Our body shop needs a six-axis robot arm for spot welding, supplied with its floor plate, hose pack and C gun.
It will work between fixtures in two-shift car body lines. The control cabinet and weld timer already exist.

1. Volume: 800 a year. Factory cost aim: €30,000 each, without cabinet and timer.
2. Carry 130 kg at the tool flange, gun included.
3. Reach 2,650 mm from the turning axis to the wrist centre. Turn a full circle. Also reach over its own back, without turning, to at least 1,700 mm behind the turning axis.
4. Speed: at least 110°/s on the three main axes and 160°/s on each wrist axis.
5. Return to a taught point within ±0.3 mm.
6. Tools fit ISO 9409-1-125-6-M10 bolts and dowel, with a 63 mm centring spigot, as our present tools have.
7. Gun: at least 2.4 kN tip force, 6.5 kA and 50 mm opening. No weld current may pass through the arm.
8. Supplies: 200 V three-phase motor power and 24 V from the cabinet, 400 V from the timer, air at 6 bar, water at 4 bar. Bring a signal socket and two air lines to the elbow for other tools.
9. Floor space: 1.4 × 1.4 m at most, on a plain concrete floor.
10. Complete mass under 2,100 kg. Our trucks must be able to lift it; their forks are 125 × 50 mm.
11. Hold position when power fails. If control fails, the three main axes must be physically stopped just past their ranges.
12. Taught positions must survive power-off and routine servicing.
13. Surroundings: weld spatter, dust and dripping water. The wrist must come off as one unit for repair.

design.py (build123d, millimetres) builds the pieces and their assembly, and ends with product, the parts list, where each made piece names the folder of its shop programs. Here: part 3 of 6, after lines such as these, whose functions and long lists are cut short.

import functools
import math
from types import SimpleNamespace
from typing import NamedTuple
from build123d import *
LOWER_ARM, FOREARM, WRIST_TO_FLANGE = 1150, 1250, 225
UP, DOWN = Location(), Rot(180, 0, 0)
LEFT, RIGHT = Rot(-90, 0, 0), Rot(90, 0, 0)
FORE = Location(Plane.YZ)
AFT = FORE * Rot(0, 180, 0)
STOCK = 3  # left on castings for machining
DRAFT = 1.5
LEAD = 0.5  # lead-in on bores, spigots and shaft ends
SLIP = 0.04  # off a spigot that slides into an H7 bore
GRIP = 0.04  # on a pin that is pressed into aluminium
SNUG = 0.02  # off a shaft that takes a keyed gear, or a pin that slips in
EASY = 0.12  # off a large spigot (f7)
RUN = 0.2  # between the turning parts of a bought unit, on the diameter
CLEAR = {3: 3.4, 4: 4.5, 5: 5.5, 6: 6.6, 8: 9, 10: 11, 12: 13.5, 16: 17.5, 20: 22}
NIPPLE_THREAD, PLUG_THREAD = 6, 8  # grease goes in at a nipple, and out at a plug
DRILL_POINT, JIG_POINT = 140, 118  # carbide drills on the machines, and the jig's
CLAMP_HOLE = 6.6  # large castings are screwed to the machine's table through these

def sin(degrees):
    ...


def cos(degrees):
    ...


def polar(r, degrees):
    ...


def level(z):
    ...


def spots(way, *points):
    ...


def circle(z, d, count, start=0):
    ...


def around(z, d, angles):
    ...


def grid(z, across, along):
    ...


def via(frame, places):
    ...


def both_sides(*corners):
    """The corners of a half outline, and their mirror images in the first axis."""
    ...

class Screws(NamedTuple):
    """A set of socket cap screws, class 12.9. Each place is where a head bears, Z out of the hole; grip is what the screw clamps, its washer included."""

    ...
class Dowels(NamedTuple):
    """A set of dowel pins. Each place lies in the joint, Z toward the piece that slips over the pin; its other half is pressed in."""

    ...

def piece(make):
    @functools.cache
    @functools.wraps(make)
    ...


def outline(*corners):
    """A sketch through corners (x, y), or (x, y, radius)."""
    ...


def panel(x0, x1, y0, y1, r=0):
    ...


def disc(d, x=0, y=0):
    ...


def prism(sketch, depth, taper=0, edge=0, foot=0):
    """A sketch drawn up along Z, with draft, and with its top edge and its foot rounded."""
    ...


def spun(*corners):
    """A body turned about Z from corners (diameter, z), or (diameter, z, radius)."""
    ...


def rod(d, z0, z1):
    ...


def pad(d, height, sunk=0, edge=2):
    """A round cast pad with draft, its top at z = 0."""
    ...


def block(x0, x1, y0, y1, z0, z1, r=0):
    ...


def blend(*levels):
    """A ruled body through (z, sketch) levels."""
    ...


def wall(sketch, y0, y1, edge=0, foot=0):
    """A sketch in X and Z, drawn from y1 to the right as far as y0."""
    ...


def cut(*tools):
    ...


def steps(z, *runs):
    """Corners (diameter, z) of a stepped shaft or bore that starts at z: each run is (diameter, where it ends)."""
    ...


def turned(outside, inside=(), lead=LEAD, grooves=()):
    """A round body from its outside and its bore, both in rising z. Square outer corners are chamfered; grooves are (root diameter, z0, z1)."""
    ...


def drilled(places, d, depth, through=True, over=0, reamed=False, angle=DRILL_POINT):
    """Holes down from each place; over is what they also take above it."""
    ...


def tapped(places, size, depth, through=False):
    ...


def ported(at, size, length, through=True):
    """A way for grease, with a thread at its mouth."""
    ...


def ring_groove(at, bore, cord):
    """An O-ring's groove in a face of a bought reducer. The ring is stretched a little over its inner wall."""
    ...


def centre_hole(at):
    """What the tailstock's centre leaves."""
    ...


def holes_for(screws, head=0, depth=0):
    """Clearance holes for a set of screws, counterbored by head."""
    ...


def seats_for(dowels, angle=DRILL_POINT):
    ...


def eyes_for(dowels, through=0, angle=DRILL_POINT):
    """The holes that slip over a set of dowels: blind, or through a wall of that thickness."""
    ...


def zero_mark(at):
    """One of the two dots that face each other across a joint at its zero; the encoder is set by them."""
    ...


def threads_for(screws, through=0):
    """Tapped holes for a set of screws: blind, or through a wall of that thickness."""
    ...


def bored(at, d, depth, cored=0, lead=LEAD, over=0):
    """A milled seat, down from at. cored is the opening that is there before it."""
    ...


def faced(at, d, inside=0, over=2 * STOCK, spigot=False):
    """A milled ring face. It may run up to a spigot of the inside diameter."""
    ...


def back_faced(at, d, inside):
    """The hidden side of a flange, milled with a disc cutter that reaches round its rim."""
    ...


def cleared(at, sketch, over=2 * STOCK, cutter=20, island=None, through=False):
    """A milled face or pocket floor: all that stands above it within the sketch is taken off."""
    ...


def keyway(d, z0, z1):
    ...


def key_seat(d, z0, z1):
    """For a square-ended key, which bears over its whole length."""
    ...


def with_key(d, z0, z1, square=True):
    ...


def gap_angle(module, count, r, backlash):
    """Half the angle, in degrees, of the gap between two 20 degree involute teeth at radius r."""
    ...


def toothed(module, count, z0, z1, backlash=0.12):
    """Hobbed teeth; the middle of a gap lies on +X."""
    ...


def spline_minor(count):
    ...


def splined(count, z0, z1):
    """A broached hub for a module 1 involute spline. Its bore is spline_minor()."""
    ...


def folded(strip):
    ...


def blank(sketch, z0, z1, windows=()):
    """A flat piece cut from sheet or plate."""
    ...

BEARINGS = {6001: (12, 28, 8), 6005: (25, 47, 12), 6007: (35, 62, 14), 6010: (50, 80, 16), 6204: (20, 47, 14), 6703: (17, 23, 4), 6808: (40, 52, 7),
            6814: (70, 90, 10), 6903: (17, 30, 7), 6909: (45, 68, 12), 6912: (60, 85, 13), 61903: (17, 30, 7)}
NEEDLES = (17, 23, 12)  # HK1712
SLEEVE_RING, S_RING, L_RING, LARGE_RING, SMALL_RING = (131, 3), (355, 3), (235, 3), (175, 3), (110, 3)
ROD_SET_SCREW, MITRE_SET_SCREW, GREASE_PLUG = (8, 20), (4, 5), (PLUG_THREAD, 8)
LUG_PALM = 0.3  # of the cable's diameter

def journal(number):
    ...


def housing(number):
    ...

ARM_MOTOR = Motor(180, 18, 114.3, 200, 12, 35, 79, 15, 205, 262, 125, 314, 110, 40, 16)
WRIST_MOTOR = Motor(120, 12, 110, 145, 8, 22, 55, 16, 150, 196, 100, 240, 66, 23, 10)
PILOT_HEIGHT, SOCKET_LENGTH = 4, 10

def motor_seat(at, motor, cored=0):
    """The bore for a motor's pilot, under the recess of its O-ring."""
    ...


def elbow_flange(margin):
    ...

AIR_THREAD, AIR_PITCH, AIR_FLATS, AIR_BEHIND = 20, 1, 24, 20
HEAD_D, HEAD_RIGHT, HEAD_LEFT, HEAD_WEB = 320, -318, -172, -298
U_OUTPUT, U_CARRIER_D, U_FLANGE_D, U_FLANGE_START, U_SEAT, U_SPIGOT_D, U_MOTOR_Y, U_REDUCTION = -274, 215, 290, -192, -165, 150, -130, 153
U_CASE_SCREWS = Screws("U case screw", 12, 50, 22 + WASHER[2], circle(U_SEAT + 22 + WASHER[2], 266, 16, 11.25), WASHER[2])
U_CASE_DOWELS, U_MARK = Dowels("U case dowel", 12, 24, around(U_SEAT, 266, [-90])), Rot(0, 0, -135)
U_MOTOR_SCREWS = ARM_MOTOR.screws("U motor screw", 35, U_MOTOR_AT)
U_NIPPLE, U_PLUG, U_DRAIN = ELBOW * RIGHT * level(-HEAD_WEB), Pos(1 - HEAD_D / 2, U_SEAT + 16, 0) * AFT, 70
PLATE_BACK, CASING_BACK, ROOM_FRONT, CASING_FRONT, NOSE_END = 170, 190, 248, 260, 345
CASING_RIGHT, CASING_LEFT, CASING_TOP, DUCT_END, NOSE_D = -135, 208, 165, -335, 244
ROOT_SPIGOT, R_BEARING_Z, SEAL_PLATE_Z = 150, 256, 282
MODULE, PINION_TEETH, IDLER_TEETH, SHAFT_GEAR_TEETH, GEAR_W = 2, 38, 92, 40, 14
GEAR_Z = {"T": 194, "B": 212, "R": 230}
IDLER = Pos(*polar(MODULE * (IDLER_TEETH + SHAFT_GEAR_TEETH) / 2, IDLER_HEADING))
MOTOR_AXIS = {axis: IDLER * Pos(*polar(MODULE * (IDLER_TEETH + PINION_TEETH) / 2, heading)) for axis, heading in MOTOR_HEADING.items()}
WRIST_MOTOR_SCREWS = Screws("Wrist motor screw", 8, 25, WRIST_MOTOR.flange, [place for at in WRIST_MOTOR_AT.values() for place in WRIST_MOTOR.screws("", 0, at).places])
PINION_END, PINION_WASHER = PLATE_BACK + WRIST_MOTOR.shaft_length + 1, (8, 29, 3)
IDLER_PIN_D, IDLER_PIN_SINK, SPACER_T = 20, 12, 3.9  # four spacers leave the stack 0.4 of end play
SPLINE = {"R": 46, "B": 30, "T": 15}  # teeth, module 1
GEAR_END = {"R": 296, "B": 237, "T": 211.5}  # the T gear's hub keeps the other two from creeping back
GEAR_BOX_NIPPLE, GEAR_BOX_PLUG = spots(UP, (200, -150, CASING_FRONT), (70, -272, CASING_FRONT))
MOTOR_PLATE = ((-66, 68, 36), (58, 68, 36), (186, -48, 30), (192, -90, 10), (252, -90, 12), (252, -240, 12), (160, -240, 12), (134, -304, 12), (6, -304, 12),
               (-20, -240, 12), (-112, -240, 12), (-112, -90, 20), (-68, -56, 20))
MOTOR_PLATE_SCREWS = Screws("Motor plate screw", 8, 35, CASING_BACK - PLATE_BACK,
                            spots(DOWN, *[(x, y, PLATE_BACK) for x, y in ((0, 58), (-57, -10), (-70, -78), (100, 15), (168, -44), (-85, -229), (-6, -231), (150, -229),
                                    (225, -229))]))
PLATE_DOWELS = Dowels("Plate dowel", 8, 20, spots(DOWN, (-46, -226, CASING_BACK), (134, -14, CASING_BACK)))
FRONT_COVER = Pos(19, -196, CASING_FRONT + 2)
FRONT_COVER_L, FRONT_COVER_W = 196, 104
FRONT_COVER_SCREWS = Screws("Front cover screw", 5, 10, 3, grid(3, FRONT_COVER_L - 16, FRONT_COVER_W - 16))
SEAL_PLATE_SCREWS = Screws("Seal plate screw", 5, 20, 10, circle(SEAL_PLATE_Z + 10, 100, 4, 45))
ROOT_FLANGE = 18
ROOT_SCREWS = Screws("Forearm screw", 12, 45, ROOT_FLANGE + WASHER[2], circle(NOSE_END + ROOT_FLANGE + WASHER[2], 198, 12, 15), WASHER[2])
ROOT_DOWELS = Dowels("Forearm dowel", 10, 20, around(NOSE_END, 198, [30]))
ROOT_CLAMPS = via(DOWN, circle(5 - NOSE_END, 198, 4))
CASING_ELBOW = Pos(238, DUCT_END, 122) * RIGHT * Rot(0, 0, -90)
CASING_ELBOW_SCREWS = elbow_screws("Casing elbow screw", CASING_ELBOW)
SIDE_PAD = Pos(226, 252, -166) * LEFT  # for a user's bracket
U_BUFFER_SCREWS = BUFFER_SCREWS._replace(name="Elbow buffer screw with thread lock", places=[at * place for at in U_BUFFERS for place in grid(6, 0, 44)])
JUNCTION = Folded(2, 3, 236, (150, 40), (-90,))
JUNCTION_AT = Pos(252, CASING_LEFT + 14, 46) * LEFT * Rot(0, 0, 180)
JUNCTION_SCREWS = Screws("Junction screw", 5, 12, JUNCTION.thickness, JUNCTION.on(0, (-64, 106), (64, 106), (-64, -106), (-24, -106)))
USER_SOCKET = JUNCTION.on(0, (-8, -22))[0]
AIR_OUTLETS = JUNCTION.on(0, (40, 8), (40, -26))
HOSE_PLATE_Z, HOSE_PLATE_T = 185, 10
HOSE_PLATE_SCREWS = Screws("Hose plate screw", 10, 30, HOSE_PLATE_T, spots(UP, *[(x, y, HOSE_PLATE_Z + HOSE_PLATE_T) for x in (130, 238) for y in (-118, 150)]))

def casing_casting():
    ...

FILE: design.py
@piece
def make_casing():
    with BuildPart() as casing:
        add(casing_casting())
        seat = RIGHT * level(-U_SEAT)
        faced(seat, HEAD_D + 4, 60, STOCK)
        bored(seat, U_SPIGOT_D, 8, 70, 1)
        seat = LEFT * level(U_MOTOR_Y)
        cleared(seat, panel(-100, 100, -100, 100, 12), STOCK)
        motor_seat(seat, ARM_MOTOR, 70)
        ported(U_PLUG, PLUG_THREAD, HEAD_D / 2 - U_DRAIN + 1, False)
        drilled([Pos(-U_DRAIN, U_SEAT + 8, 0) * RIGHT], 6, 10, False, angle=JIG_POINT)
        ported(FORE * GEAR_BOX_NIPPLE, NIPPLE_THREAD, CASING_FRONT - ROOM_FRONT)
        ported(FORE * GEAR_BOX_PLUG, PLUG_THREAD, CASING_FRONT - ROOM_FRONT)
        threads_for(U_MOTOR_SCREWS.via(LEFT))
        holes_for(U_CASE_SCREWS.via(LEFT), 13)
        eyes_for(U_CASE_DOWELS.via(LEFT))
        zero_mark(LEFT * U_MARK * Pos(HEAD_D / 2 - 1, 0, U_SEAT + 10) * FORE)
        threads_for(U_BUFFER_SCREWS)
        tapped(via(SIDE_PAD, grid(0, 0, 48)), 6, 7)
        seat = FORE * level(CASING_BACK) * DOWN
        cleared(seat, offset(outline(*[(x, -y, *r) for x, y, *r in MOTOR_PLATE]), 2, mode=Mode.PRIVATE), STOCK)
        threads_for(MOTOR_PLATE_SCREWS.via(FORE))
        seats_for(PLATE_DOWELS.via(FORE))
        seat = FORE * IDLER * level(ROOM_FRONT) * DOWN
        faced(seat, 36, 0, STOCK)
        bored(seat, IDLER_PIN_D, IDLER_PIN_SINK + 1)
        seat = FORE * level(NOSE_END)
        faced(seat, NOSE_D + 4, ROOT_SPIGOT - 10, STOCK)
        bored(seat, ROOT_SPIGOT, 10, ROOT_SPIGOT - 6, 1)
        threads_for(ROOT_SCREWS.via(FORE))
        seats_for(ROOT_DOWELS.via(FORE))
        seat = FORE * level(SEAL_PLATE_Z)
        faced(seat, 118, 70, STOCK)
        bored(seat, BEARINGS[6912][1], SEAL_PLATE_Z - R_BEARING_Z, 72)
        threads_for(SEAL_PLATE_SCREWS.via(FORE))
        cleared(FORE * FRONT_COVER, panel(-FRONT_COVER_L / 2 - 6, FRONT_COVER_L / 2 + 6, -FRONT_COVER_W / 2 - 6, FRONT_COVER_W / 2 + 4, 11), STOCK)
        threads_for(FRONT_COVER_SCREWS.via(FORE * FRONT_COVER))
        cleared(CASING_ELBOW, elbow_flange(8), STOCK)
        threads_for(CASING_ELBOW_SCREWS)
        threads_for(JUNCTION_SCREWS.via(JUNCTION_AT))
        for place in HOSE_PLATE_SCREWS.places:
            faced(place * level(-HOSE_PLATE_T), 36, 0, STOCK)
        threads_for(HOSE_PLATE_SCREWS)
    return casing.part


@piece
def make_motor_plate():
    thickness = CASING_BACK - PLATE_BACK
    with BuildPart() as plate:
        blank(outline(*MOTOR_PLATE), PLATE_BACK, CASING_BACK)
        for axis in MOTOR_AXIS.values():
            seat = axis * level(PLATE_BACK) * DOWN
            motor_seat(seat, WRIST_MOTOR)
            bored(seat * level(-PILOT_HEIGHT - 1), MODULE * (PINION_TEETH + 2) + 4, thickness - PILOT_HEIGHT - 1, lead=0)
        threads_for(WRIST_MOTOR_SCREWS)
        holes_for(MOTOR_PLATE_SCREWS)
        eyes_for(PLATE_DOWELS)
        bored(level(CASING_BACK), BEARINGS[6005][1], BEARINGS[6005][2] + 2)
        bored(level(CASING_BACK - BEARINGS[6005][2] - 2), 40, 1.5, lead=0)
        bored(IDLER * level(CASING_BACK), IDLER_PIN_D, IDLER_PIN_SINK + 1)
    return plate.part


@piece
def make_front_cover():
    with BuildPart() as cover:
        blank(panel(-FRONT_COVER_L / 2, FRONT_COVER_L / 2, -FRONT_COVER_W / 2, FRONT_COVER_W / 2, 8), 0, FRONT_COVER_SCREWS.grip)
        holes_for(FRONT_COVER_SCREWS)
    return cover.part


USER_SOCKET_THREAD = 28


@piece
def make_junction_cover():
    with BuildPart() as cover:
        folded(JUNCTION)
        holes_for(JUNCTION_SCREWS)
        drilled([USER_SOCKET], USER_SOCKET_THREAD + 0.5, JUNCTION.thickness)
        drilled(AIR_OUTLETS, AIR_THREAD + 0.5, JUNCTION.thickness)
    return cover.part


@piece
def make_user_socket():
    with BuildPart() as socket:
        add(spun((0, -16), (USER_SOCKET_THREAD, -16), (USER_SOCKET_THREAD, 0), (44, 0), (44, 4), (36, 4), (36, 22, 2), (28, 22), (28, 18), (0, 18)))
    return socket.part


@piece
def make_nut(thread, flats, height):
    with BuildPart() as nut:
        with BuildSketch():
            RegularPolygon(flats / 2, 6, major_radius=False)
            Circle(thread / 2, mode=Mode.SUBTRACT)
        extrude(amount=height)
    return nut.part


def tip_d(teeth):
    return MODULE * (teeth + 2)


@piece
def make_wrist_pinion(axis):
    start, z0 = PLATE_BACK + WRIST_MOTOR.collar, GEAR_Z[axis]
    end = max(PINION_END, z0 + GEAR_W)
    with BuildPart() as pinion:
        turned(steps(start, (40, z0), (tip_d(PINION_TEETH), z0 + GEAR_W), *[(40, end)] * (end > z0 + GEAR_W)),
               steps(start, (WRIST_MOTOR.shaft, PINION_END), *[(PINION_WASHER[1] + 2, end)] * (end > PINION_END)))
        keyway(WRIST_MOTOR.shaft, start, PINION_END)
        toothed(MODULE, PINION_TEETH, z0, z0 + GEAR_W)
    return pinion.part


@piece
def make_idler():
    with BuildPart() as idler:
        turned(steps(0, (tip_d(IDLER_TEETH), GEAR_W), (60, GEAR_W + 1.5)), steps(0, (housing(6204), GEAR_W), (43, GEAR_W + 1.5)))
        drilled(circle(GEAR_W, 118, 6), 25, GEAR_W)
        toothed(MODULE, IDLER_TEETH, 0, GEAR_W)
    return idler.part


@piece
def make_idler_pin():
    with BuildPart() as pin:
        turned([*steps(CASING_BACK - IDLER_PIN_SINK, (IDLER_PIN_D - SNUG, ROOM_FRONT)),
                *steps(ROOM_FRONT + 2, (IDLER_PIN_D + GRIP, ROOM_FRONT + IDLER_PIN_SINK))], lead=1)
        centre_hole(level(CASING_BACK - IDLER_PIN_SINK) * DOWN)
    return pin.part


@piece
def make_spacer(shaft, outside, length):
    with BuildPart() as spacer:
        turned(steps(0, (outside, length)), steps(0, (shaft + 0.1, length)), 0.3)
    return spacer.part


@piece
def make_r_gear():
    z0, end = GEAR_Z["R"], GEAR_END["R"]
    with BuildPart() as gear:
        turned(steps(z0, (tip_d(SHAFT_GEAR_TEETH), z0 + GEAR_W), (66, R_BEARING_Z), (journal(6912), end)),
               steps(z0, (BEARINGS[6808][1], z0 + BEARINGS[6808][2]), (49, end - 30), (spline_minor(SPLINE["R"]), end)))
        splined(SPLINE["R"], end - 30, end)
        toothed(MODULE, SHAFT_GEAR_TEETH, z0, z0 + GEAR_W)
    return gear.part


@piece
def make_b_gear():
    z0, end = GEAR_Z["B"], GEAR_END["B"]
    with BuildPart() as gear:
        turned(steps(z0, (tip_d(SHAFT_GEAR_TEETH), z0 + GEAR_W), (44, GEAR_Z["R"]), (journal(6808), end)), steps(z0, (spline_minor(SPLINE["B"]), end)))
        splined(SPLINE["B"], z0, end)
        toothed(MODULE, SHAFT_GEAR_TEETH, z0, z0 + GEAR_W)
    return gear.part


T_BEARING_Z = CASING_BACK - BEARINGS[6005][2] - 2


@piece
def make_t_gear():
    z0, end = GEAR_Z["T"], GEAR_END["T"]
    with BuildPart() as gear:
        turned(steps(T_BEARING_Z, (journal(6005), CASING_BACK - 2), (30, z0), (tip_d(SHAFT_GEAR_TEETH), z0 + GEAR_W), (40, end)),
               steps(T_BEARING_Z, (spline_minor(SPLINE["T"]), end)))
        splined(SPLINE["T"], T_BEARING_Z, end)
        toothed(MODULE, SHAFT_GEAR_TEETH, z0, z0 + GEAR_W)
    return gear.part


@piece
def make_seal_plate():
    with BuildPart() as plate:
        turned(steps(SEAL_PLATE_Z, (112, SEAL_PLATE_Z + 10)), steps(SEAL_PLATE_Z, (72, SEAL_PLATE_Z + 2), (75, SEAL_PLATE_Z + 10)))
        holes_for(SEAL_PLATE_SCREWS)
    return plate.part


# ---------------------------------------------------------------- forearm, drive shafts and R reducer
TUBE_D, TUBE_WALL, ROOT_D, SWELL_D, TUBE_END = 164, 9, 226, 184, 990
R_BODY_D, R_CASE_START, R_FLANGE_END, R_OUTPUT, R_CARRIER_D, R_INPUT_START, R_REDUCTION = 140, 938, 1010, 1020, 112, 930, 105
WRIST_FACE, WRIST_SPIGOT, WRIST_FLANGE_D = -200, 110, 165
R_CASE_SCREWS = Screws("R case screw", 8, 40, R_FLANGE_END - TUBE_END, circle(R_FLANGE_END, 164, 16, 11.25))
R_OUTPUT_CIRCLE = 80
R_OUTPUT_SCREWS = Screws("R output screw", 10, 30, 13, around(R_OUTPUT + 13, R_OUTPUT_CIRCLE, [31.5 + 27 * k for k in range(12)]))
R_CASE_DOWELS = Dowels("R case dowel", 8, 16, around(TUBE_END, 164, [0]))
R_OUTPUT_DOWELS = Dowels("R output dowel", 10, 20, around(R_OUTPUT, R_OUTPUT_CIRCLE, [0]))
WRIST_SCREWS = Screws("Wrist screw", 10, 30, 14, around(WRIST_FACE + 14, 142, [90 * k + side * 11 for k in range(4) for side in (-1, 1)]))
WRIST_DOWELS = Dowels("Wrist dowel", 8, 16, around(WRIST_FACE, 142, [30]))
R_PORTS = [level(951) * way for way in (AFT, RIGHT)]
R_NIPPLE, R_PLUG = (at * level(SWELL_D / 2) for at in R_PORTS)
PAD_HEIGHT, SWELL_SEAM = 90, 934
SWELL_BOSSES = [level(z) * FORE * level(SWELL_D / 2 + 3) for z in (916, 968)]
TUBE_PADS = [Pos(0, 0, z) * way * level(PAD_HEIGHT) for z in (550, 755) for way in (LEFT, RIGHT)]
SUPPORT_SCREWS = Screws("Support screw", 8, 20, 10, via(TUBE_PADS[0], grid(10, 62, 0)))
SPLINE_RELIEF, END_PLAY = 11, 0.5
HUB_Z, HUB_SPIGOT, COUPLING_Z, COUPLING_END = WRIST_FACE - 4, 38, -177, -127
# bore, and where the shaft starts and ends
SHAFTS = {"R": (38, 268, 962), "B": (23.2, GEAR_Z["B"], FOREARM + HUB_Z + 23), "T": (0, 180, FOREARM + COUPLING_Z + 24)}
SHOULDERS = {"R": R_INPUT_START, "B": FOREARM + HUB_Z, "T": FOREARM + COUPLING_Z}
# Two bearings, bonded to the T shaft at the thirds of its length, keep it from whirling in the B shaft
T_GUIDES = [level(round(SHAFTS["T"][1] + k * (SHAFTS["T"][2] - SHAFTS["T"][1]) / 3)) for k in (1, 2)]


@functools.cache
def forearm_body():
    with BuildPart(mode=Mode.PRIVATE) as body:
        back = NOSE_END + ROOT_FLANGE + 1.5
        add(spun((0, NOSE_END - 18), (ROOT_SPIGOT + 6, NOSE_END - 10.5), (ROOT_SPIGOT + 7, NOSE_END - 6), (ROOT_D, NOSE_END - 2.5),
                 (ROOT_D, back, 2), (TUBE_D + 2, back + 3, 3), (TUBE_D, 400), (TUBE_D, 872, 60), (SWELL_D - 4, 903, 30), (SWELL_D - 4, SWELL_SEAM - 1),
                 (SWELL_D, SWELL_SEAM), (SWELL_D, TUBE_END + 2), (0, TUBE_END + 11)))
        add([at * level(-30) * prism(panel(-44, 44, -18, 18, 12), 30, 4) for at in TUBE_PADS])
        add([at * pad(22, 10) for at in SWELL_BOSSES])
    return body.part


@functools.cache
def forearm_room():
    bore = TUBE_D - 2 * TUBE_WALL
    with BuildPart(mode=Mode.PRIVATE) as room:
        add(spun((0, NOSE_END - 20), (128, NOSE_END - 20), (128, 370), (bore, 410), (bore, 890), (R_BODY_D - 6, 930), (R_BODY_D - 6, TUBE_END + 12), (0, TUBE_END + 12)))
        cut(*[at * block(-44, 44, -18, 18, -26, 0, 8) for at in TUBE_PADS])
    return room.part

@piece
def make_forearm():
    with BuildPart() as forearm:
        add(forearm_body())
        cut(forearm_room())
        faced(level(NOSE_END - 8) * DOWN, ROOT_SPIGOT + 12, 120, STOCK + 2)
        faced(level(NOSE_END) * DOWN, ROOT_D + 6, ROOT_SPIGOT - EASY, 8, spigot=True)
        back_faced(level(NOSE_END + ROOT_FLANGE), ROOT_D, TUBE_D + 9)
        drilled([seat * level(-ROOT_FLANGE) * DOWN for seat in ROOT_SCREWS.seats], CLEAR[12], ROOT_FLANGE)
        drilled(ROOT_CLAMPS, CLAMP_HOLE, ROOT_FLANGE + 9)
        eyes_for(ROOT_DOWELS)
        faced(level(TUBE_END), SWELL_D + 6, R_BODY_D - 12, STOCK + 2)
        bored(level(TUBE_END), R_BODY_D, TUBE_END - R_CASE_START + 4, R_BODY_D - 6, 1)
        threads_for(R_CASE_SCREWS)
        seats_for(R_CASE_DOWELS)
        tapped(SWELL_BOSSES, 6, 8)
        zero_mark(level(TUBE_END - 8) * Rot(0, 0, 22.5) * LEFT * level(SWELL_D / 2))
        ported(R_NIPPLE, NIPPLE_THREAD, (SWELL_D - R_BODY_D) / 2 + 1)
        ported(R_PLUG, PLUG_THREAD, (SWELL_D - R_BODY_D) / 2 + 1)
        tapped([at * place for at in TUBE_PADS for place in grid(0, 62, 0)], 8, 12)
    return forearm.part


@piece
def make_drive_shaft(axis):
    teeth, (bore, start, end) = SPLINE[axis], SHAFTS[axis]
    back, front = GEAR_END[axis] + END_PLAY, SHOULDERS[axis] - END_PLAY
    with BuildPart() as shaft:
        turned(steps(start, (teeth + 2 - SLIP * (not bore), end)), steps(start, (bore, end)) if bore else (),
               grooves=[(teeth - 2.6, back - SPLINE_RELIEF, back), (teeth - 2.6, front, front + SPLINE_RELIEF)])
        toothed(1, teeth, start, back - SPLINE_RELIEF, 0.06)
        toothed(1, teeth, front + SPLINE_RELIEF, end, 0.06)
    return shaft.part


@piece
def make_r_case():
    with BuildPart() as case:
        turned(steps(R_CASE_START, (R_BODY_D - EASY, TUBE_END), (SWELL_D - 2, R_FLANGE_END)),
               steps(R_CASE_START, (60, 946), (R_CARRIER_D + RUN, 955.9), (120 + RUN, 1000.1), (R_CARRIER_D + RUN, R_FLANGE_END)), 1)
        holes_for(R_CASE_SCREWS)
        eyes_for(R_CASE_DOWELS, R_CASE_SCREWS.grip)
        drilled([at * level(R_BODY_D / 2) for at in R_PORTS], 5, 16)  # for grease
    return case.part


@piece
def make_r_carrier():
    with BuildPart() as carrier:
        turned(steps(946.2, (R_CARRIER_D, 956), (120, 1000), (R_CARRIER_D - SLIP, R_OUTPUT)), steps(946.2, (58 + RUN, 975), (62 + RUN, 990), (40, R_OUTPUT)))
        threads_for(R_OUTPUT_SCREWS)
        seats_for(R_OUTPUT_DOWELS)
    return carrier.part


@piece
def make_r_input():
    with BuildPart() as sleeve:
        turned(steps(R_INPUT_START, (58, 975.1), (62, 989.9)), steps(R_INPUT_START, (spline_minor(SPLINE["R"]), 966), (40, 989.9)))
        splined(SPLINE["R"], R_INPUT_START, 966)
    return sleeve.part


@piece
def make_roll_flange():
    face = FOREARM + WRIST_FACE
    with BuildPart() as flange:
        turned(steps(R_OUTPUT - 5, (140, R_OUTPUT + 1), (WRIST_FLANGE_D, face)),
               steps(R_OUTPUT - 5, (R_CARRIER_D, R_OUTPUT), (50, R_OUTPUT + 13), (WRIST_SPIGOT, face)), 1)
        holes_for(R_OUTPUT_SCREWS)
        threads_for(WRIST_SCREWS.via(level(FOREARM)))
        eyes_for(R_OUTPUT_DOWELS, R_OUTPUT_SCREWS.grip)
        seats_for(WRIST_DOWELS.via(level(FOREARM)))
        zero_mark(level(R_OUTPUT + 9) * Rot(0, 0, 22.5) * LEFT * level(WRIST_FLANGE_D / 2))
    return flange.part


# ---------------------------------------------------------------- wrist
# Along the neck: the FORE frame of the wrist. Along the bend axis: RIGHT for the B reducer, LEFT for the T gears.
NECK_D, BODY_HALF, DISC_D, DISC_IN, DISC_FACE, B_SPIGOT = 92, 45, 160, 42, 58, 70
HOLLOW_D, HOLLOW_FLOOR, REAR_BEARING_Z, FRONT_BEARING_Z = 97, -196, -189, -97
CARTRIDGE_D, CARTRIDGE_SPIGOT, CARTRIDGE_START, CARTRIDGE_SEAT, CHEEK_START, CHEEK_FACE = 70, 44, 34, 52, 50, 76
RING_D, RING_IN, RING_FACE, B_BODY_D, B_FLANGE_END, B_BOSS_D, B_REDUCTION = 215, 70, 92, 176, 106, 170, 115
SWING_END, SQUARE, T_SPIGOT, T_CASE_END, T_CARRIER_D, T_OUTPUT, T_REDUCTION = 148, 150, 100, 201, 110, 207, 71
SPUR_TEETH, SPUR_Z, SPUR_END, COUNTER_X = 29, 78, 90, 108
SPUR_HEADING = math.degrees(math.acos(COUNTER_X / 2 / (MODULE * SPUR_TEETH)))
WRIST_IDLER = Pos(*polar(MODULE * SPUR_TEETH, SPUR_HEADING))
COUNTER = Pos(COUNTER_X, 0, 0)
# stock mitre gears, module 2: teeth, face width, bore, hub, where the bore starts and ends (from the apex)
SMALL_MITRE, LARGE_MITRE = (20, 8, 14, 25, 14, 30), (28, 9, 32, 45, 32, 48)
SMALL_KEY, LARGE_KEY, SPUR_KEY = (SMALL_MITRE[2], 14.5, 28.5), (LARGE_MITRE[2], 32.5, 44.5), (15, SPUR_Z - 0.5, SPUR_END - 0.5)

HUB_SCREWS = Screws("Hub screw with thread lock", 4, 12, 5, via(DOWN, circle(-HUB_Z, 46, 6, 15)))
RETAINER_SCREWS = Screws("Retainer screw", 4, 12, 4, via(DOWN, circle(4 - HOLLOW_FLOOR, 83, 4, 45)))
B_CARRIER_SCREWS = Screws("B carrier screw", 8, 30, DISC_FACE - DISC_IN, via(DOWN,
        around(-DISC_IN, 136, [-13, 0, 13] + [side * 90 + 13 * k for side in (1, -1) for k in range(-2, 3)])))
B_CASE_SCREWS = Screws("B case screw", 8, 35, RING_FACE - RING_IN, via(DOWN, around(-RING_IN, 196, [56.25 + 22.5 * k for k in range(12)])))
B_COVER_SCREWS = Screws("B cover screw", 5, 20, 10, around(B_FLANGE_END + 10, 200, (0, 67.5, 112.5, 180, 247.5, 292.5)))
B_NIPPLE = Pos(*polar(62, 20), 131)
CARTRIDGE_SCREWS = Screws("Cartridge screw", 5, 30, 18, circle(CARTRIDGE_SEAT + 18, 56, 6))
CROSS_SCREWS, COUNTER_SCREWS = CARTRIDGE_SCREWS._replace(name="Cross cartridge screw"), CARTRIDGE_SCREWS._replace(name="Counter cartridge screw")
SPUR_WASHER, MITRE_WASHER = (6, 19, 2), (4, 19, 2)
SMALL_TIP = SMALL_MITRE[4] + 0.5  # the shaft ends inside the gear, so that the washer clamps it
MITRE_WASHER_AT = level(SMALL_MITRE[4]) * DOWN
MITRE_SCREWS = Screws("Mitre screw with thread lock", 4, 10, 2.5, [MITRE_WASHER_AT * level(2)])
MITRE_LOCK = level(40) * LEFT * level(LARGE_MITRE[2] / 2 + MITRE_SET_SCREW[1])
# The teeth's thrust goes through a circlip on the B sleeve, and from the T input's rear bearing through a spacer to the hub
CIRCLIP, CIRCLIP_Z = (42.5, 52, 1.75), REAR_BEARING_Z + BEARINGS[6909][2]  # DIN 471, 45
T_INPUT_REAR, NEEDLES_Z, T_SEAL_Z, NECK_SEAL_Z, B_SEAL_Z = -120, -45, -49, -198, 54
T_SEAL, NECK_SEAL, B_SEAL = (NEEDLES[0], NEEDLES[1], 3), (55, 63, 5), (CARTRIDGE_D, 85, 8)  # they shut the wrist's grease in
SPUR_SCREWS = Screws("Spur screw with thread lock", 6, 16, 2.5, [level(SPUR_END + 2)])
STUB_SCREWS = Screws("Stub screw with thread lock", 6, 35, 25, [level(SPUR_END)])
GEAR_COVER_TOP = 110
GEAR_COVER_SCREWS = Screws("Gear cover screw", 6, 25, 12, spots(UP, *[(x, y, CHEEK_FACE + 12) for x, y in both_sides((-36, 42), (22, 58), (80, 58), (126, 52))]))
# Grease goes in beside the T reducer, and comes out at the gear cover and at the neck
T_NIPPLE, COVER_PLUG, NECK_PLUG = Pos(122, -86, 0) * RIGHT, level(GEAR_COVER_TOP - 2), Pos(-72, NECK_D / 2, 0) * LEFT
T_CASE_SCREWS = Screws("T case screw", 10, 25, 14, grid(SWING_END + 14, 124, 124))
FLANGE_D, FLANGE_CIRCLE, FLANGE_RECESS = 160, 125, 63
FLANGE_SCREWS = Screws("Flange screw", 8, 25, 9, circle(T_OUTPUT + 9, 90, 12, 15))
T_OUTPUT_DOWELS = Dowels("T output dowel", 6, 12, around(T_OUTPUT, 90, [0]))
FLANGE_DOWELS = Dowels("Flange dowel", 10, 20, around(WRIST_TO_FLANGE, FLANGE_CIRCLE, [90]))
# The notch of a tab faces a dot when B, and T, stands at zero
TAB_T, ZERO_TABS = 2, [Pos(-64, 62, 0) * AFT * Rot(0, 0, 90), Pos(T_CASE_END - 8, SQUARE / 2 + 1, 0) * LEFT * Rot(0, 0, 90)]
TAB_SCREWS = Screws("Tab screw", 4, 8, TAB_T, [at * place for at in ZERO_TABS for place in grid(TAB_T, 14, 0)])
B_STOPS = [Pos(-131, 0, 0) * way * level(BODY_HALF + 3) for way in (UP, DOWN)]
B_STOP_T = 10
B_STOP_SCREWS = Screws("Stop screw with thread lock", 6, 14, 4, [at * place for at in B_STOPS for place in grid(4, 0, 24)])
SIGHT_CAPS, SIGHT_CAP_D = spots(UP, (-6, -10, BODY_HALF), (14, 16, BODY_HALF)), 22
CHEEK = both_sides((SWING_END, 66, 6), (10, 66, 40), (-44, 56, 20), (-64, 20, 14))


def mitre_teeth(teeth, face):
    """The blank's corners (diameter, z) from the toe's root round to the heel's root, and one gap. The apex is the origin."""
    cone, virtual = MODULE * teeth / 2 / sin(45), teeth / cos(45)
    pitch_r, toe = MODULE * virtual / 2, 1 - face / cone

    def on_back_cone(r, angle, size):
        up, across = r * cos(angle) - pitch_r, r * sin(angle)
        return Vector((cone + up) * sin(45), across, (cone - up) * cos(45)) * size

    rim = [on_back_cone(pitch_r + k * MODULE, 0, size) for k, size in ((-2, toe), (1, toe), (1, 1), (-2, 1))]
    flank = [(r, gap_angle(MODULE, virtual, r, 0.2)) for r in (pitch_r + k * MODULE for k in (-1.25, -0.6, 0, 0.6, 1.3))]
    ends = [Face(Wire.make_polygon([on_back_cone(r, side * angle, size) for side in (1, -1) for r, angle in flank[::side]])) for size in (toe - 0.06, 1.08)]
    with BuildPart(mode=Mode.PRIVATE) as gap:
        loft(ends, ruled=True)
    return [(2 * p.X, p.Z) for p in rim], gap.part


@piece
def make_mitre_gear(teeth, face, bore, hub, start, end):
    """Bought, as the shop has no bevel gear generator. The middle of a gap lies on +X."""
    rim, gap = mitre_teeth(teeth, face)
    recess = min(rim[0][0], 37)
    front = [(bore, start), (recess, start), *([(recess, rim[0][1] + (rim[0][0] - recess) / 2)] if start > rim[0][1] else [])]
    with BuildPart() as gear:
        add(spun(*dict.fromkeys([*front, *rim, (hub, rim[-1][1] + min((rim[-1][0] - hub) / 2, 3)), (hub, end), (bore + 2 * LEAD, end), (bore, end - LEAD)])))
        cut(*[Rot(0, 0, 360 * k / teeth) * gap for k in range(teeth)])
        keyway(bore, start, end)
        if bore == LARGE_MITRE[2]:
            tapped([MITRE_LOCK * level(1.5)], MITRE_SET_SCREW[0], 8, True)
    return gear.part


@functools.cache
def wrist_casting():
    flange = WRIST_FACE + 14
    with BuildPart(mode=Mode.PRIVATE) as casting:
        add(FORE * spun((0, WRIST_FACE - 15 - STOCK), (WRIST_SPIGOT + 6, WRIST_FACE - 15 - STOCK), (WRIST_SPIGOT + 6, WRIST_FACE - STOCK),
                        (WRIST_FLANGE_D, WRIST_FACE - STOCK), (WRIST_FLANGE_D, flange, 2), (NECK_D + 4, flange, 8),
                        (NECK_D - 2, -20), (0, -20)))
        add([Rot(angle, 0, 0) * wall(outline((flange - 2, 40), (flange - 2, 78), (flange + 3, 78), (flange + 36, 40)), -5, 5) for angle in (45, 135, 225, 315)])
        add(wall(outline((-78, -BODY_HALF + 4), (-60, -BODY_HALF), (BODY_HALF + 1, -BODY_HALF, 44), (BODY_HALF + 1, BODY_HALF, 44), (-60, BODY_HALF),
                         (-78, BODY_HALF - 4)), -DISC_IN - 2, 34, foot=3))
        add(LEFT * spun((0, 20), (2 * BODY_HALF - 2, 20), (2 * BODY_HALF - 2, 44, 4), (CARTRIDGE_D + 2, 47), (CARTRIDGE_D, CARTRIDGE_SEAT + STOCK),
                        (0, CARTRIDGE_SEAT + STOCK)))
        add(RIGHT * spun((0, 30), (104, 30, 3), (112, DISC_IN, 4), (DISC_D, DISC_IN, 3), (DISC_D, DISC_FACE + STOCK), (0, DISC_FACE + STOCK)) & block(-100, 100, -100,
                100, -100, 100))
        add([at * block(-26, 26, -27, 27, -22, 0, 2) for at in B_STOPS])
        add(SIGHT_CAPS[1] * pad(SIGHT_CAP_D + 9, 16, edge=1) & block(4, 40, -10, 40, 0, 60))  # where the top falls away
        cut(*[way * level(BODY_HALF - 1) * prism(panel(-58, -34, -28, 28, 3), 2, -20) for way in (UP, DOWN)])  # fields for the type plates
        cut(FORE * spun((0, -230), (HOLLOW_D - 6, -230), (HOLLOW_D - 6, HOLLOW_FLOOR - STOCK), (58, HOLLOW_FLOOR - STOCK), (58, -172), (66, -166), (66, -108), (57, -102),
                        (57, -82), (64, -76), (64, -10), (0, -10)))
        cut(RIGHT * rod(64, 5, 70), LEFT * rod(CARTRIDGE_SPIGOT - 6, 0, 60))
        Sphere(35, mode=Mode.SUBTRACT)
    return casting.part


@piece
def make_wrist_body():
    with BuildPart() as body:
        add(wrist_casting())
        end = AFT * level(15 - WRIST_FACE)
        faced(end, WRIST_SPIGOT + 12, HOLLOW_D - 12, STOCK)
        faced(AFT * level(-WRIST_FACE), WRIST_FLANGE_D + 6, WRIST_SPIGOT - EASY, 15, spigot=True)
        bored(end, HOLLOW_D, HOLLOW_FLOOR - WRIST_FACE + 15, 58)
        bored(AFT * level(-HOLLOW_FLOOR), BEARINGS[6909][1], REAR_BEARING_Z + BEARINGS[6909][2] - HOLLOW_FLOOR, 58)
        bored(AFT * level(-REAR_BEARING_Z - BEARINGS[6909][2]), BEARINGS[6007][1], -78 - REAR_BEARING_Z - BEARINGS[6909][2], 57)
        threads_for(RETAINER_SCREWS.via(FORE))
        drilled([FORE * place * level(-WRIST_SCREWS.grip) * DOWN for place in WRIST_SCREWS.places], CLEAR[10], WRIST_SCREWS.grip)
        eyes_for(WRIST_DOWELS.via(FORE))
        tapped(via(FORE * DOWN, circle(-WRIST_FACE, 142, 2)), 6, WRIST_SCREWS.grip, True)  # to jack it off its spigot
        ported(NECK_PLUG, PLUG_THREAD, 15)
        zero_mark(NECK_PLUG * Pos(-12, 0, 0))
        seat = RIGHT * level(DISC_FACE)
        faced(seat, DISC_D + 6, 58, STOCK)
        bored(seat, B_SPIGOT, 6, 64)
        drilled([RIGHT * place * level(-B_CARRIER_SCREWS.grip) * DOWN for place in B_CARRIER_SCREWS.places], CLEAR[8], B_CARRIER_SCREWS.grip)
        seat = LEFT * level(CARTRIDGE_SEAT)
        faced(seat, CARTRIDGE_D + 6, 0, STOCK)
        bored(seat, CARTRIDGE_SPIGOT, 30, CARTRIDGE_SPIGOT - 6)
        threads_for(CARTRIDGE_SCREWS.via(LEFT))
        threads_for(B_STOP_SCREWS)
        drilled(SIGHT_CAPS, SIGHT_CAP_D, 33)
    return body.part


@piece
def make_b_stop():
    with BuildPart() as stop:
        blank(panel(-19, 19, -24, 24, 4), 0, B_STOP_T)
        holes_for(B_STOP_SCREWS.only(0, 2).within(B_STOPS[0]), B_STOP_T - 4)
    return stop.part


@piece
def make_sight_cap():
    with BuildPart() as cap:
        add(spun((0, -3), (SIGHT_CAP_D - 4, -3), (SIGHT_CAP_D - 4, -7), (SIGHT_CAP_D + 0.9, -7), (SIGHT_CAP_D + 0.9, 0), (SIGHT_CAP_D + 7, 0), (SIGHT_CAP_D + 6, 1.5),
                 (0, 1.5)))
    return cap.part


@piece
def make_zero_tab():
    with BuildPart() as tab:
        blank(outline((-14, 7, 2), (-14, -7, 2), (-2, -7), (0, -4), (2, -7), (14, -7, 2), (14, 7, 2)), 0, TAB_T)
        holes_for(TAB_SCREWS.only(0, 2).within(ZERO_TABS[0]))
    return tab.part


@piece
def make_splined_hub():
    with BuildPart() as hub:
        turned(steps(HUB_Z, (54, HUB_Z + 5), (HUB_SPIGOT - SLIP, HUB_Z + 24)), steps(HUB_Z, (spline_minor(SPLINE["B"]), HUB_Z + 24)))
        holes_for(HUB_SCREWS)
        splined(SPLINE["B"], HUB_Z, HUB_Z + 24)
    return hub.part


@piece
def make_b_sleeve():
    start, end = HUB_Z + 5, -LARGE_MITRE[4]
    with BuildPart() as sleeve:
        turned(steps(start, (NECK_SEAL[0], REAR_BEARING_Z - 2), (52, REAR_BEARING_Z), (journal(6909), -171), (41, FRONT_BEARING_Z), (journal(6007), -LARGE_MITRE[5]),
                     (LARGE_MITRE[2] - SNUG, end)),
               steps(start, (HUB_SPIGOT, HUB_Z + 25), (36, HUB_Z + 30), (BEARINGS[61903][1], T_INPUT_REAR + BEARINGS[61903][2]), (25, -100), (21, T_SEAL_Z), (NEEDLES[1], end)),
               grooves=[(CIRCLIP[0], CIRCLIP_Z, CIRCLIP_Z + CIRCLIP[2] + 0.1)])
        threads_for(HUB_SCREWS, REAR_BEARING_Z - start)
        key_seat(LARGE_KEY[0], -LARGE_KEY[2], -LARGE_KEY[1])
    return sleeve.part


@piece
def make_retainer():
    with BuildPart() as retainer:
        turned(steps(HOLLOW_FLOOR - 4, (HOLLOW_D - 3, HOLLOW_FLOOR), (BEARINGS[6909][1] - 0.2, REAR_BEARING_Z)),
               steps(HOLLOW_FLOOR - 4, (59, NECK_SEAL_Z), (NECK_SEAL[1], REAR_BEARING_Z)))
        holes_for(RETAINER_SCREWS)
    return retainer.part


@piece
def make_thrust_spacer():
    start, end = HUB_Z + 24, T_INPUT_REAR - 0.1
    with BuildPart() as spacer:
        turned(steps(start, (35.8, start + 5), (BEARINGS[61903][1] - 0.2, end)), steps(start, (26, end)), 0.3)
    return spacer.part


@piece
def make_coupling():
    with BuildPart() as coupling:
        turned(steps(COUPLING_Z, (24, COUPLING_END - 0.2)), steps(COUPLING_Z, (spline_minor(SPLINE["T"]), COUPLING_END - 0.2)))
        splined(SPLINE["T"], COUPLING_Z, COUPLING_END - 0.2)
    return coupling.part


@piece
def make_t_input_shaft():
    start, teeth = COUPLING_Z + 26, SPLINE["T"]
    with BuildPart() as shaft:
        collar = T_INPUT_REAR + BEARINGS[61903][2]
        turned(steps(start, (journal(61903), collar), (21, collar + 6), (NEEDLES[0], -SMALL_MITRE[5]), (SMALL_MITRE[2] - SNUG, -SMALL_TIP)),
               grooves=[(teeth - 2.6, COUPLING_END - SPLINE_RELIEF, COUPLING_END)])
        centre_hole(level(-SMALL_TIP))
        threads_for(MITRE_SCREWS.via(DOWN))
        key_seat(SMALL_KEY[0], -SMALL_KEY[2], -SMALL_KEY[1])
        toothed(1, teeth, start, COUPLING_END - SPLINE_RELIEF, 0.06)
    return shaft.part


CARTRIDGE_BEARINGS = (CARTRIDGE_START + 2, CHEEK_FACE - BEARINGS[6903][2])


@piece
def make_cartridge():
    bore, width = housing(6903), BEARINGS[6903][2]
    with BuildPart() as cartridge:
        turned(steps(CARTRIDGE_START, (CARTRIDGE_SPIGOT - SLIP, CARTRIDGE_SEAT), (journal(6814), CHEEK_FACE)),
               steps(CARTRIDGE_START, (bore, CARTRIDGE_BEARINGS[0] + width), (26, CARTRIDGE_BEARINGS[1]), (bore, CHEEK_FACE)))
        holes_for(CARTRIDGE_SCREWS, 6)
    return cartridge.part


@piece
def make_ring_spacer():  # the spur gear's screw clamps both inner rings through it
    start, end = CARTRIDGE_BEARINGS[0] + BEARINGS[6903][2], CARTRIDGE_BEARINGS[1]
    with BuildPart() as spacer:
        turned(steps(start, (21.5, end)), steps(start, (BEARINGS[6903][0] + 0.1, end)), 0.3)
    return spacer.part


@piece
def make_cross_shaft():
    with BuildPart() as shaft:
        turned(steps(SMALL_TIP, (SMALL_MITRE[2] - SNUG, SMALL_MITRE[5]), (21, CARTRIDGE_BEARINGS[0]), (BEARINGS[6903][0], CHEEK_FACE - 0.5),
                     (SPUR_KEY[0] - SNUG, SPUR_END - 0.5)))
        threads_for(SPUR_SCREWS)
        threads_for(MITRE_SCREWS)
        key_seat(*SMALL_KEY)
        key_seat(*SPUR_KEY)
    return shaft.part


@piece
def make_spur_gear():
    with BuildPart() as gear:
        turned(steps(CHEEK_FACE, (21.5, SPUR_Z), (tip_d(SPUR_TEETH), SPUR_END)), steps(CHEEK_FACE, (SPUR_KEY[0], SPUR_END)))
        keyway(SPUR_KEY[0], CHEEK_FACE, SPUR_END)
        toothed(MODULE, SPUR_TEETH, SPUR_Z, SPUR_END)
    return gear.part


@piece
def make_spur_idler():
    with BuildPart() as gear:
        turned(steps(SPUR_Z, (tip_d(SPUR_TEETH), SPUR_END)), steps(SPUR_Z, (24, SPUR_Z + 2), (housing(6001), SPUR_END)))
        toothed(MODULE, SPUR_TEETH, SPUR_Z, SPUR_END)
    return gear.part


@piece
def make_idler_stub():
    with BuildPart() as stub:
        turned(steps(CHEEK_FACE - 10, (12 - SNUG, CHEEK_FACE), (16, SPUR_Z + 2), (BEARINGS[6001][0], SPUR_END - 2.3)))
        drilled([level(SPUR_END - 2.3)], CLEAR[6], SPUR_END - CHEEK_FACE + 7.7)
    return stub.part


@functools.cache
def swing_casting():
    half = SQUARE / 2
    with BuildPart(mode=Mode.PRIVATE) as casting:
        add(wall(outline(*both_sides((SWING_END + STOCK, half), (141, half), (106, 34))), -60, CHEEK_START + 4))  # its flanks meet the stops
        add([wall(disc(64, COUNTER_X), -30, CHEEK_START + 4, edge=6), wall(disc(80, COUNTER_X), 36, CHEEK_START + 4, edge=5)])
        add(wall(outline(*both_sides((SWING_END + STOCK, half), (134, half), (60, 62))), -86, -56))
        add([block(x, SWING_END + STOCK, y0, y1, -half, half) for x, y0, y1 in ((141, -half, half), (134, -half, -48), (134, 48, half))])
        cut(RIGHT * spun((0, 32), (170, 32), (170, 55), (212, 55), (212, RING_IN), (0, RING_IN)))
        add(RIGHT * spun((0, RING_IN), (RING_D, RING_IN, 2), (RING_D, RING_FACE + STOCK), (0, RING_FACE + STOCK)))
        add(LEFT * level(CHEEK_START) * prism(outline(*CHEEK), CHEEK_FACE + STOCK - CHEEK_START, foot=4))
        cut(RIGHT * rod(B_BODY_D - 6, 60, 100), LEFT * rod(79, 40, 90), LEFT * COUNTER * rod(CARTRIDGE_SPIGOT - 6, 0, 90))
        cut(wall(disc(50, COUNTER_X), -24, 30, 6, 6), FORE * spun((0, COUNTER_X), (50, COUNTER_X), (50, 134), (T_SPIGOT - 6, 143), (T_SPIGOT - 6, 160), (0, 160)))
    return casting.part


@piece
def make_swing_housing():
    with BuildPart() as swing:
        add(swing_casting())
        seat = RIGHT * level(RING_FACE)
        faced(seat, RING_D + 6, B_BODY_D - 12, STOCK)
        bored(seat, B_BODY_D, RING_FACE - RING_IN, B_BODY_D - 6, 1)
        drilled([RIGHT * place * level(-B_CASE_SCREWS.grip) * DOWN for place in B_CASE_SCREWS.places], CLEAR[8], B_CASE_SCREWS.grip)
        seat = LEFT * level(CHEEK_FACE)
        cleared(seat, panel(-72, 160, -74, 74, 21), STOCK, 40)
        bored(seat, housing(6814), BEARINGS[6814][2], 79)
        bored(seat * level(-BEARINGS[6814][2]), B_SEAL[1], CHEEK_FACE - BEARINGS[6814][2] - B_SEAL_Z, 79)
        bored(seat * COUNTER, CARTRIDGE_D + 0.5, CHEEK_FACE - CARTRIDGE_SEAT, CARTRIDGE_SPIGOT - 6)
        bored(LEFT * COUNTER * level(CARTRIDGE_SEAT), CARTRIDGE_SPIGOT, 30, CARTRIDGE_SPIGOT - 6)
        threads_for(CARTRIDGE_SCREWS.via(LEFT * COUNTER))
        bored(seat * WRIST_IDLER, 12, 11)
        threads_for(STUB_SCREWS.via(LEFT * WRIST_IDLER))
        threads_for(GEAR_COVER_SCREWS.via(LEFT))
        seat = FORE * level(SWING_END)
        cleared(seat, panel(-96, 84, -84, 84, 21), STOCK, 40)
        bored(seat, T_SPIGOT, 5, T_SPIGOT - 12)
        threads_for(T_CASE_SCREWS.via(FORE))
        ported(T_NIPPLE, NIPPLE_THREAD, 63)
        threads_for(TAB_SCREWS.only(0, 2))
    return swing.part


@functools.cache
def gear_cover_body():
    rim = CHEEK_FACE + 12
    crown = both_sides((138, 36, 18), (20, 44, 40), (-14, 30, 14), (-28, 10, 10))
    with BuildPart(mode=Mode.PRIVATE) as body:
        add(level(CHEEK_FACE - 2) * prism(outline(*CHEEK), rim - CHEEK_FACE + 2, DRAFT))
        add(blend((rim, body.faces().sort_by(Axis.Z)[-1].moved(level(-rim))), (GEAR_COVER_TOP, outline(*crown))))
        cut(COVER_PLUG * spun((0, 0), (16, 0), (22, 3), (0, 3)))
    return body.part


@functools.cache
def gear_cover_casting():
    room = both_sides((141, 18, 8), (120, 36, 12), (58, 55, 12), (44, 55, 12), (-12, 38, 12), (-36, 18, 8))
    roof = both_sides((131, 12, 8), (114, 26, 12), (68, 35, 12), (40, 35, 12), (-4, 24, 12), (-18, 8, 6))
    with BuildPart(mode=Mode.PRIVATE) as casting:
        add(gear_cover_body())
        cut(blend((CHEEK_FACE - 2, outline(*[(x + (x - 54) * 0.012, y * 1.02, r) for x, y, r in room])), (SPUR_END + 2, outline(*room)),
                  (GEAR_COVER_TOP - 6, outline(*roof))) - COVER_PLUG * level(-8) * DOWN * pad(20, 8))
    return casting.part


@piece
def make_gear_cover():
    with BuildPart() as cover:
        add(gear_cover_casting())
        cleared(level(CHEEK_FACE) * DOWN, panel(-72, 160, -74, 74, 21), 2, 40)
        holes_for(GEAR_COVER_SCREWS, 16)
        bored(level(CHEEK_FACE) * DOWN, BEARINGS[6814][1] - 6, 1.5, lead=0)  # it bears on the outer ring alone
        tapped([COVER_PLUG], PLUG_THREAD, 8, True)
    return cover.part


@piece
def make_b_carrier():
    with BuildPart() as carrier:
        turned(steps(DISC_FACE - 5, (B_SPIGOT - SLIP, DISC_FACE), (DISC_D, 63), (152, 76), (160, 100), (152, 110)),
               steps(DISC_FACE - 5, (40 + RUN, 80), (46 + RUN, 98), (30 + RUN, 110)))
        threads_for(B_CARRIER_SCREWS)
        ring_groove(level(DISC_FACE) * DOWN, *SMALL_RING)
    return carrier.part


@piece
def make_b_case():
    with BuildPart() as case:
        turned(steps(64, (B_BODY_D - EASY, RING_FACE), (RING_D, B_FLANGE_END), (B_BOSS_D - SLIP, 113)),
               steps(64, (152 + RUN, 75.9), (160 + RUN, 100.1), (152 + RUN, 110.2), (31, 113)), 1)
        threads_for(B_CASE_SCREWS, B_FLANGE_END - RING_FACE)
        threads_for(B_COVER_SCREWS, B_FLANGE_END - RING_FACE)
        ring_groove(level(B_FLANGE_END), *LARGE_RING)
    return case.part


@piece
def make_b_input():
    with BuildPart() as shaft:
        turned(steps(LARGE_MITRE[4], (LARGE_MITRE[2] - SNUG, LARGE_MITRE[5]), (40, 80.1), (46, 97.9), (30, 113)))
        with_key(*LARGE_KEY)
    return shaft.part


@piece
def make_b_cover():
    with BuildPart() as cover:
        turned([(RING_D, B_FLANGE_END), (RING_D, 120), (RING_D - 4, 122), (176, 122), (158, 131)], [*steps(B_FLANGE_END, (B_BOSS_D, 114), (150, 123))])
        holes_for(B_COVER_SCREWS, 6)
        tapped([B_NIPPLE], NIPPLE_THREAD, 8, True)
    return cover.part


@piece
def make_t_case():
    half = SQUARE / 2
    with BuildPart() as case:
        add(level(SWING_END) * prism(panel(-half, half, -half, half, 10), T_CASE_SCREWS.grip))
        turned(steps(SWING_END - 4, (T_SPIGOT - EASY, SWING_END), (SQUARE - 2, T_CASE_END)))
        cut(spun(*steps(SWING_END - 4, (20 + RUN, 156), (118 + RUN, 164.9), (126 + RUN, 195.1), (118 + RUN, T_CASE_END)), (0, T_CASE_END), (0, SWING_END - 4)))
        add(FORE.inverse() * ZERO_TABS[1] * block(-15, 15, -7, 7, -5, 0))
        holes_for(T_CASE_SCREWS)
        threads_for(TAB_SCREWS.only(2, 4).within(FORE))
        ring_groove(level(SWING_END) * DOWN, *SMALL_RING)
    return case.part


@piece
def make_t_carrier():
    with BuildPart() as carrier:
        turned(steps(156.2, (118, 165), (126, 195), (118, T_CASE_END + 1), (T_CARRIER_D - SLIP, T_OUTPUT)), steps(156.2, (26 + RUN, 190)))
        threads_for(FLANGE_SCREWS)
        seats_for(T_OUTPUT_DOWELS)
    return carrier.part


@piece
def make_t_input():
    """Its origin is the apex of its mitre gear."""
    with BuildPart() as shaft:
        turned(steps(SMALL_TIP, (SMALL_MITRE[2] - SNUG, SMALL_MITRE[5]), (20, 156.1 - COUNTER_X), (26, 189.9 - COUNTER_X)))
        threads_for(MITRE_SCREWS)
        with_key(*SMALL_KEY)
    return shaft.part


# ---------------------------------------------------------------- tool flange and welding gun
# The gun is drawn in the tool's frame: X out of the flange, Z toward the C arm's back.
ADAPTER_FLANGE, ADAPTER_END, GUN_PLATE_END, GUN_HALF, GUN_CHEEK_T = 18, 112, 132, 50, 12
ADAPTER_SCREWS = Screws("Adapter screw", 10, 35, ADAPTER_FLANGE, circle(ADAPTER_FLANGE, FLANGE_CIRCLE, 6))
GUN_PLATE_SCREWS = Screws("Gun plate screw", 10, 25, 9, circle(ADAPTER_END + 9, FLANGE_CIRCLE, 6, 30))
GUN_CHEEKS = [Pos(0, side * (GUN_HALF + GUN_CHEEK_T / 2) + GUN_CHEEK_T / 2, 0) * RIGHT for side in (1, -1)]
GUN_CHEEK_SCREWS = Screws("Cheek screw", 6, 40, GUN_PLATE_END - ADAPTER_END,
                          spots(AFT, *[(ADAPTER_END, side * (GUN_HALF + GUN_CHEEK_T / 2), z) for side in (1, -1) for z in (-70, 84, 112, 140)]))
GUN_PLATE_DOWELS = Dowels("Gun plate dowel", 8, 16, around(ADAPTER_END, FLANGE_CIRCLE, [15]))
CHEEK_DOWELS = Dowels("Cheek dowel", 6, 16, spots(FORE, *[(GUN_PLATE_END, side * (GUN_HALF + GUN_CHEEK_T / 2), z) for side in (1, -1) for z in (-50, 60)]))
HOSE_D, CLAMP_HEIGHT, PACK_Z = 68, 62, -32
PACK_X, GUN_CLAMP = GUN_PLATE_END + CLAMP_HEIGHT, Pos(GUN_PLATE_END, -140, PACK_Z) * FORE
GUN_CLAMP_SCREWS = Screws("Gun clamp screw with thread lock", 6, 20, 8, via(GUN_CLAMP, grid(8, 56, 0)))
ELECTRODE_Z, CYLINDER_X, CYLINDER_END, ROD_END, HOLDER_END, TIP_X, GUN_GAP, GUN_STROKE, ARM_TIP = -15, 262, 500, 590, 690, 845, 20, 60, 885
GUN_WEAR = 20  # what the piston has left when new caps meet
CYLINDER_BOLTS = [(x, ELECTRODE_Z + z) for x in (CYLINDER_X + 16, CYLINDER_END - 16) for z in (-32, 32)]
TRANSFORMER_BOLTS, C_ARM_BOLTS = [(215, 136), (492, 136)], [(470, 66), (470, 98), (505, 66), (505, 98)]
C_ARM_CLAMPS = spots(RIGHT, (690, -12, 150), (712, -12, 322), (918, -12, 322))


def on_both_cheeks(bolts, y):
    return [Pos(x, side * y, z) * way for side, way in ((1, LEFT), (-1, RIGHT)) for x, z in bolts]


GUN_SIDE_SCREWS = Screws("Gun side screw", 8, 25, GUN_CHEEK_T, on_both_cheeks(TRANSFORMER_BOLTS, GUN_HALF + GUN_CHEEK_T))
# The cylinder and the C arm carry the weld current. They are insulated from the cheeks, and so from the robot
INSULATION, INSULATOR_HOLE = 2, 11
CYLINDER_SCREWS, C_ARM_SCREWS = (Screws(name, 8, 30, GUN_CHEEK_T + 2 * INSULATION, on_both_cheeks(bolts, GUN_HALF + GUN_CHEEK_T + INSULATION))
                                 for name, bolts in (("Cylinder screw", CYLINDER_BOLTS), ("C arm screw", C_ARM_BOLTS)))
INSULATORS = [at for side in (0, 1) for at in (*on_both_cheeks(CYLINDER_BOLTS + C_ARM_BOLTS, GUN_HALF + GUN_CHEEK_T)[8 * side:8 * side + 8],
                                               *(at * DOWN for at in on_both_cheeks(CYLINDER_BOLTS, GUN_HALF)[4 * side:4 * side + 4]))]
C_ARM_ROOT, C_ARM_PINS = (452, 520, 48, 116), [(488, 58), (488, 106)]
C_ARM_DOWELS = Dowels("C arm dowel", 8, 24, on_both_cheeks(C_ARM_PINS, GUN_HALF - INSULATION), over=0.025)  # ceramic; they carry the moment of the weld force
INSULATING_PLATES = [Pos(0, y, 0) * RIGHT for y in (GUN_HALF, INSULATION - GUN_HALF)]
# From the transformer's lower pole a jumper of 630 mm2 leads to the holder, and from its upper pole a bar of 600 mm2 to the C arm
JUMPER_D, ROD_NUT, POLE_END, LOWER_POLE, UPPER_POLE = 32, (20, 30, 10), 590, 172, 248
HOLDER_START, HOLDER_D, HOLDER_FLATS = ROD_END + ROD_NUT[2] + LUG_PALM * JUMPER_D, 48, 44
JUMPER_SPLAY, JUMPER_LEAD, JUMPER_BEND = 15, 200, 131  # its lugs point away from each other, so that it flexes in a wide loop
HOLDER_LUG, POLE_LUG = level(ROD_END + ROD_NUT[2]) * Rot(0, 0, JUMPER_SPLAY - 90), Pos(POLE_END, 0, LOWER_POLE) * FORE * Rot(0, 0, -JUMPER_SPLAY - 90)
TERMINAL_SCREWS = Screws("Terminal screw", 16, 30, LUG_PALM * JUMPER_D, [POLE_LUG * level(LUG_PALM * JUMPER_D)])
BAR_AT, BAR_W, BAR_T, BAR_PAD_X = Pos(0, -22, UPPER_POLE) * RIGHT, 60, 10, 697
BAR_SCREWS = Screws("Bar screw", 10, 25, BAR_T, [BAR_AT * Pos(x, 0) * place for x in (POLE_END - 30, BAR_PAD_X) for place in grid(BAR_T, 28, 0)])

# Each electrode sticks in a 1:10 taper. Water crosses a chamber behind it, whose baffle leads it to the cap and back
ELECTRODE_D, ELECTRODE_SINK, TAPER, TAPER_SOCKET_D, ROD_NOSE, WATER_BORE, CHAMBER, WATER_THREAD, C_ARM_HALF = 20, 25, 0.1, 25, 40, 9, 14, 8, 19
C_ARM_SEAT, FORGED = Pos(ARM_TIP - STOCK, 0, ELECTRODE_Z) * AFT, 3  # the forging's draft
HOLDER_PORTS = [level(HOLDER_END - ELECTRODE_SINK - 9) * way * level(HOLDER_FLATS / 2) * Rot(0, 0, turn) for way, turn in ((FORE, 90), (AFT, -90))]
C_ARM_PORTS = [Pos(ARM_TIP - STOCK + ELECTRODE_SINK + 9, 0, ELECTRODE_Z) * way * level(C_ARM_HALF + 1) * Rot(0, 0, turn) for way, turn in ((LEFT, 0), (RIGHT, 180))]
WATER_MOUTH = Pos(0, -22, 8) * RIGHT
VALVE_SCREWS = Screws("Valve screw", 8, 35, GUN_PLATE_END - ADAPTER_END, spots(AFT, (ADAPTER_END, -24, -98), (ADAPTER_END, 24, -98)))


@piece
def make_tool_flange():
    with BuildPart() as flange:
        turned(steps(T_OUTPUT - 4, (FLANGE_D - SLIP, WRIST_TO_FLANGE)), steps(T_OUTPUT - 4, (T_CARRIER_D, T_OUTPUT), (30, WRIST_TO_FLANGE - 8),
                (FLANGE_RECESS, WRIST_TO_FLANGE)), 1)
        holes_for(FLANGE_SCREWS, 9)
        threads_for(ADAPTER_SCREWS.via(level(WRIST_TO_FLANGE)), WRIST_TO_FLANGE - T_OUTPUT + 4)
        eyes_for(T_OUTPUT_DOWELS)
        seats_for(FLANGE_DOWELS)
        zero_mark(level(T_OUTPUT + 2) * FORE * level(FLANGE_D / 2))
    return flange.part
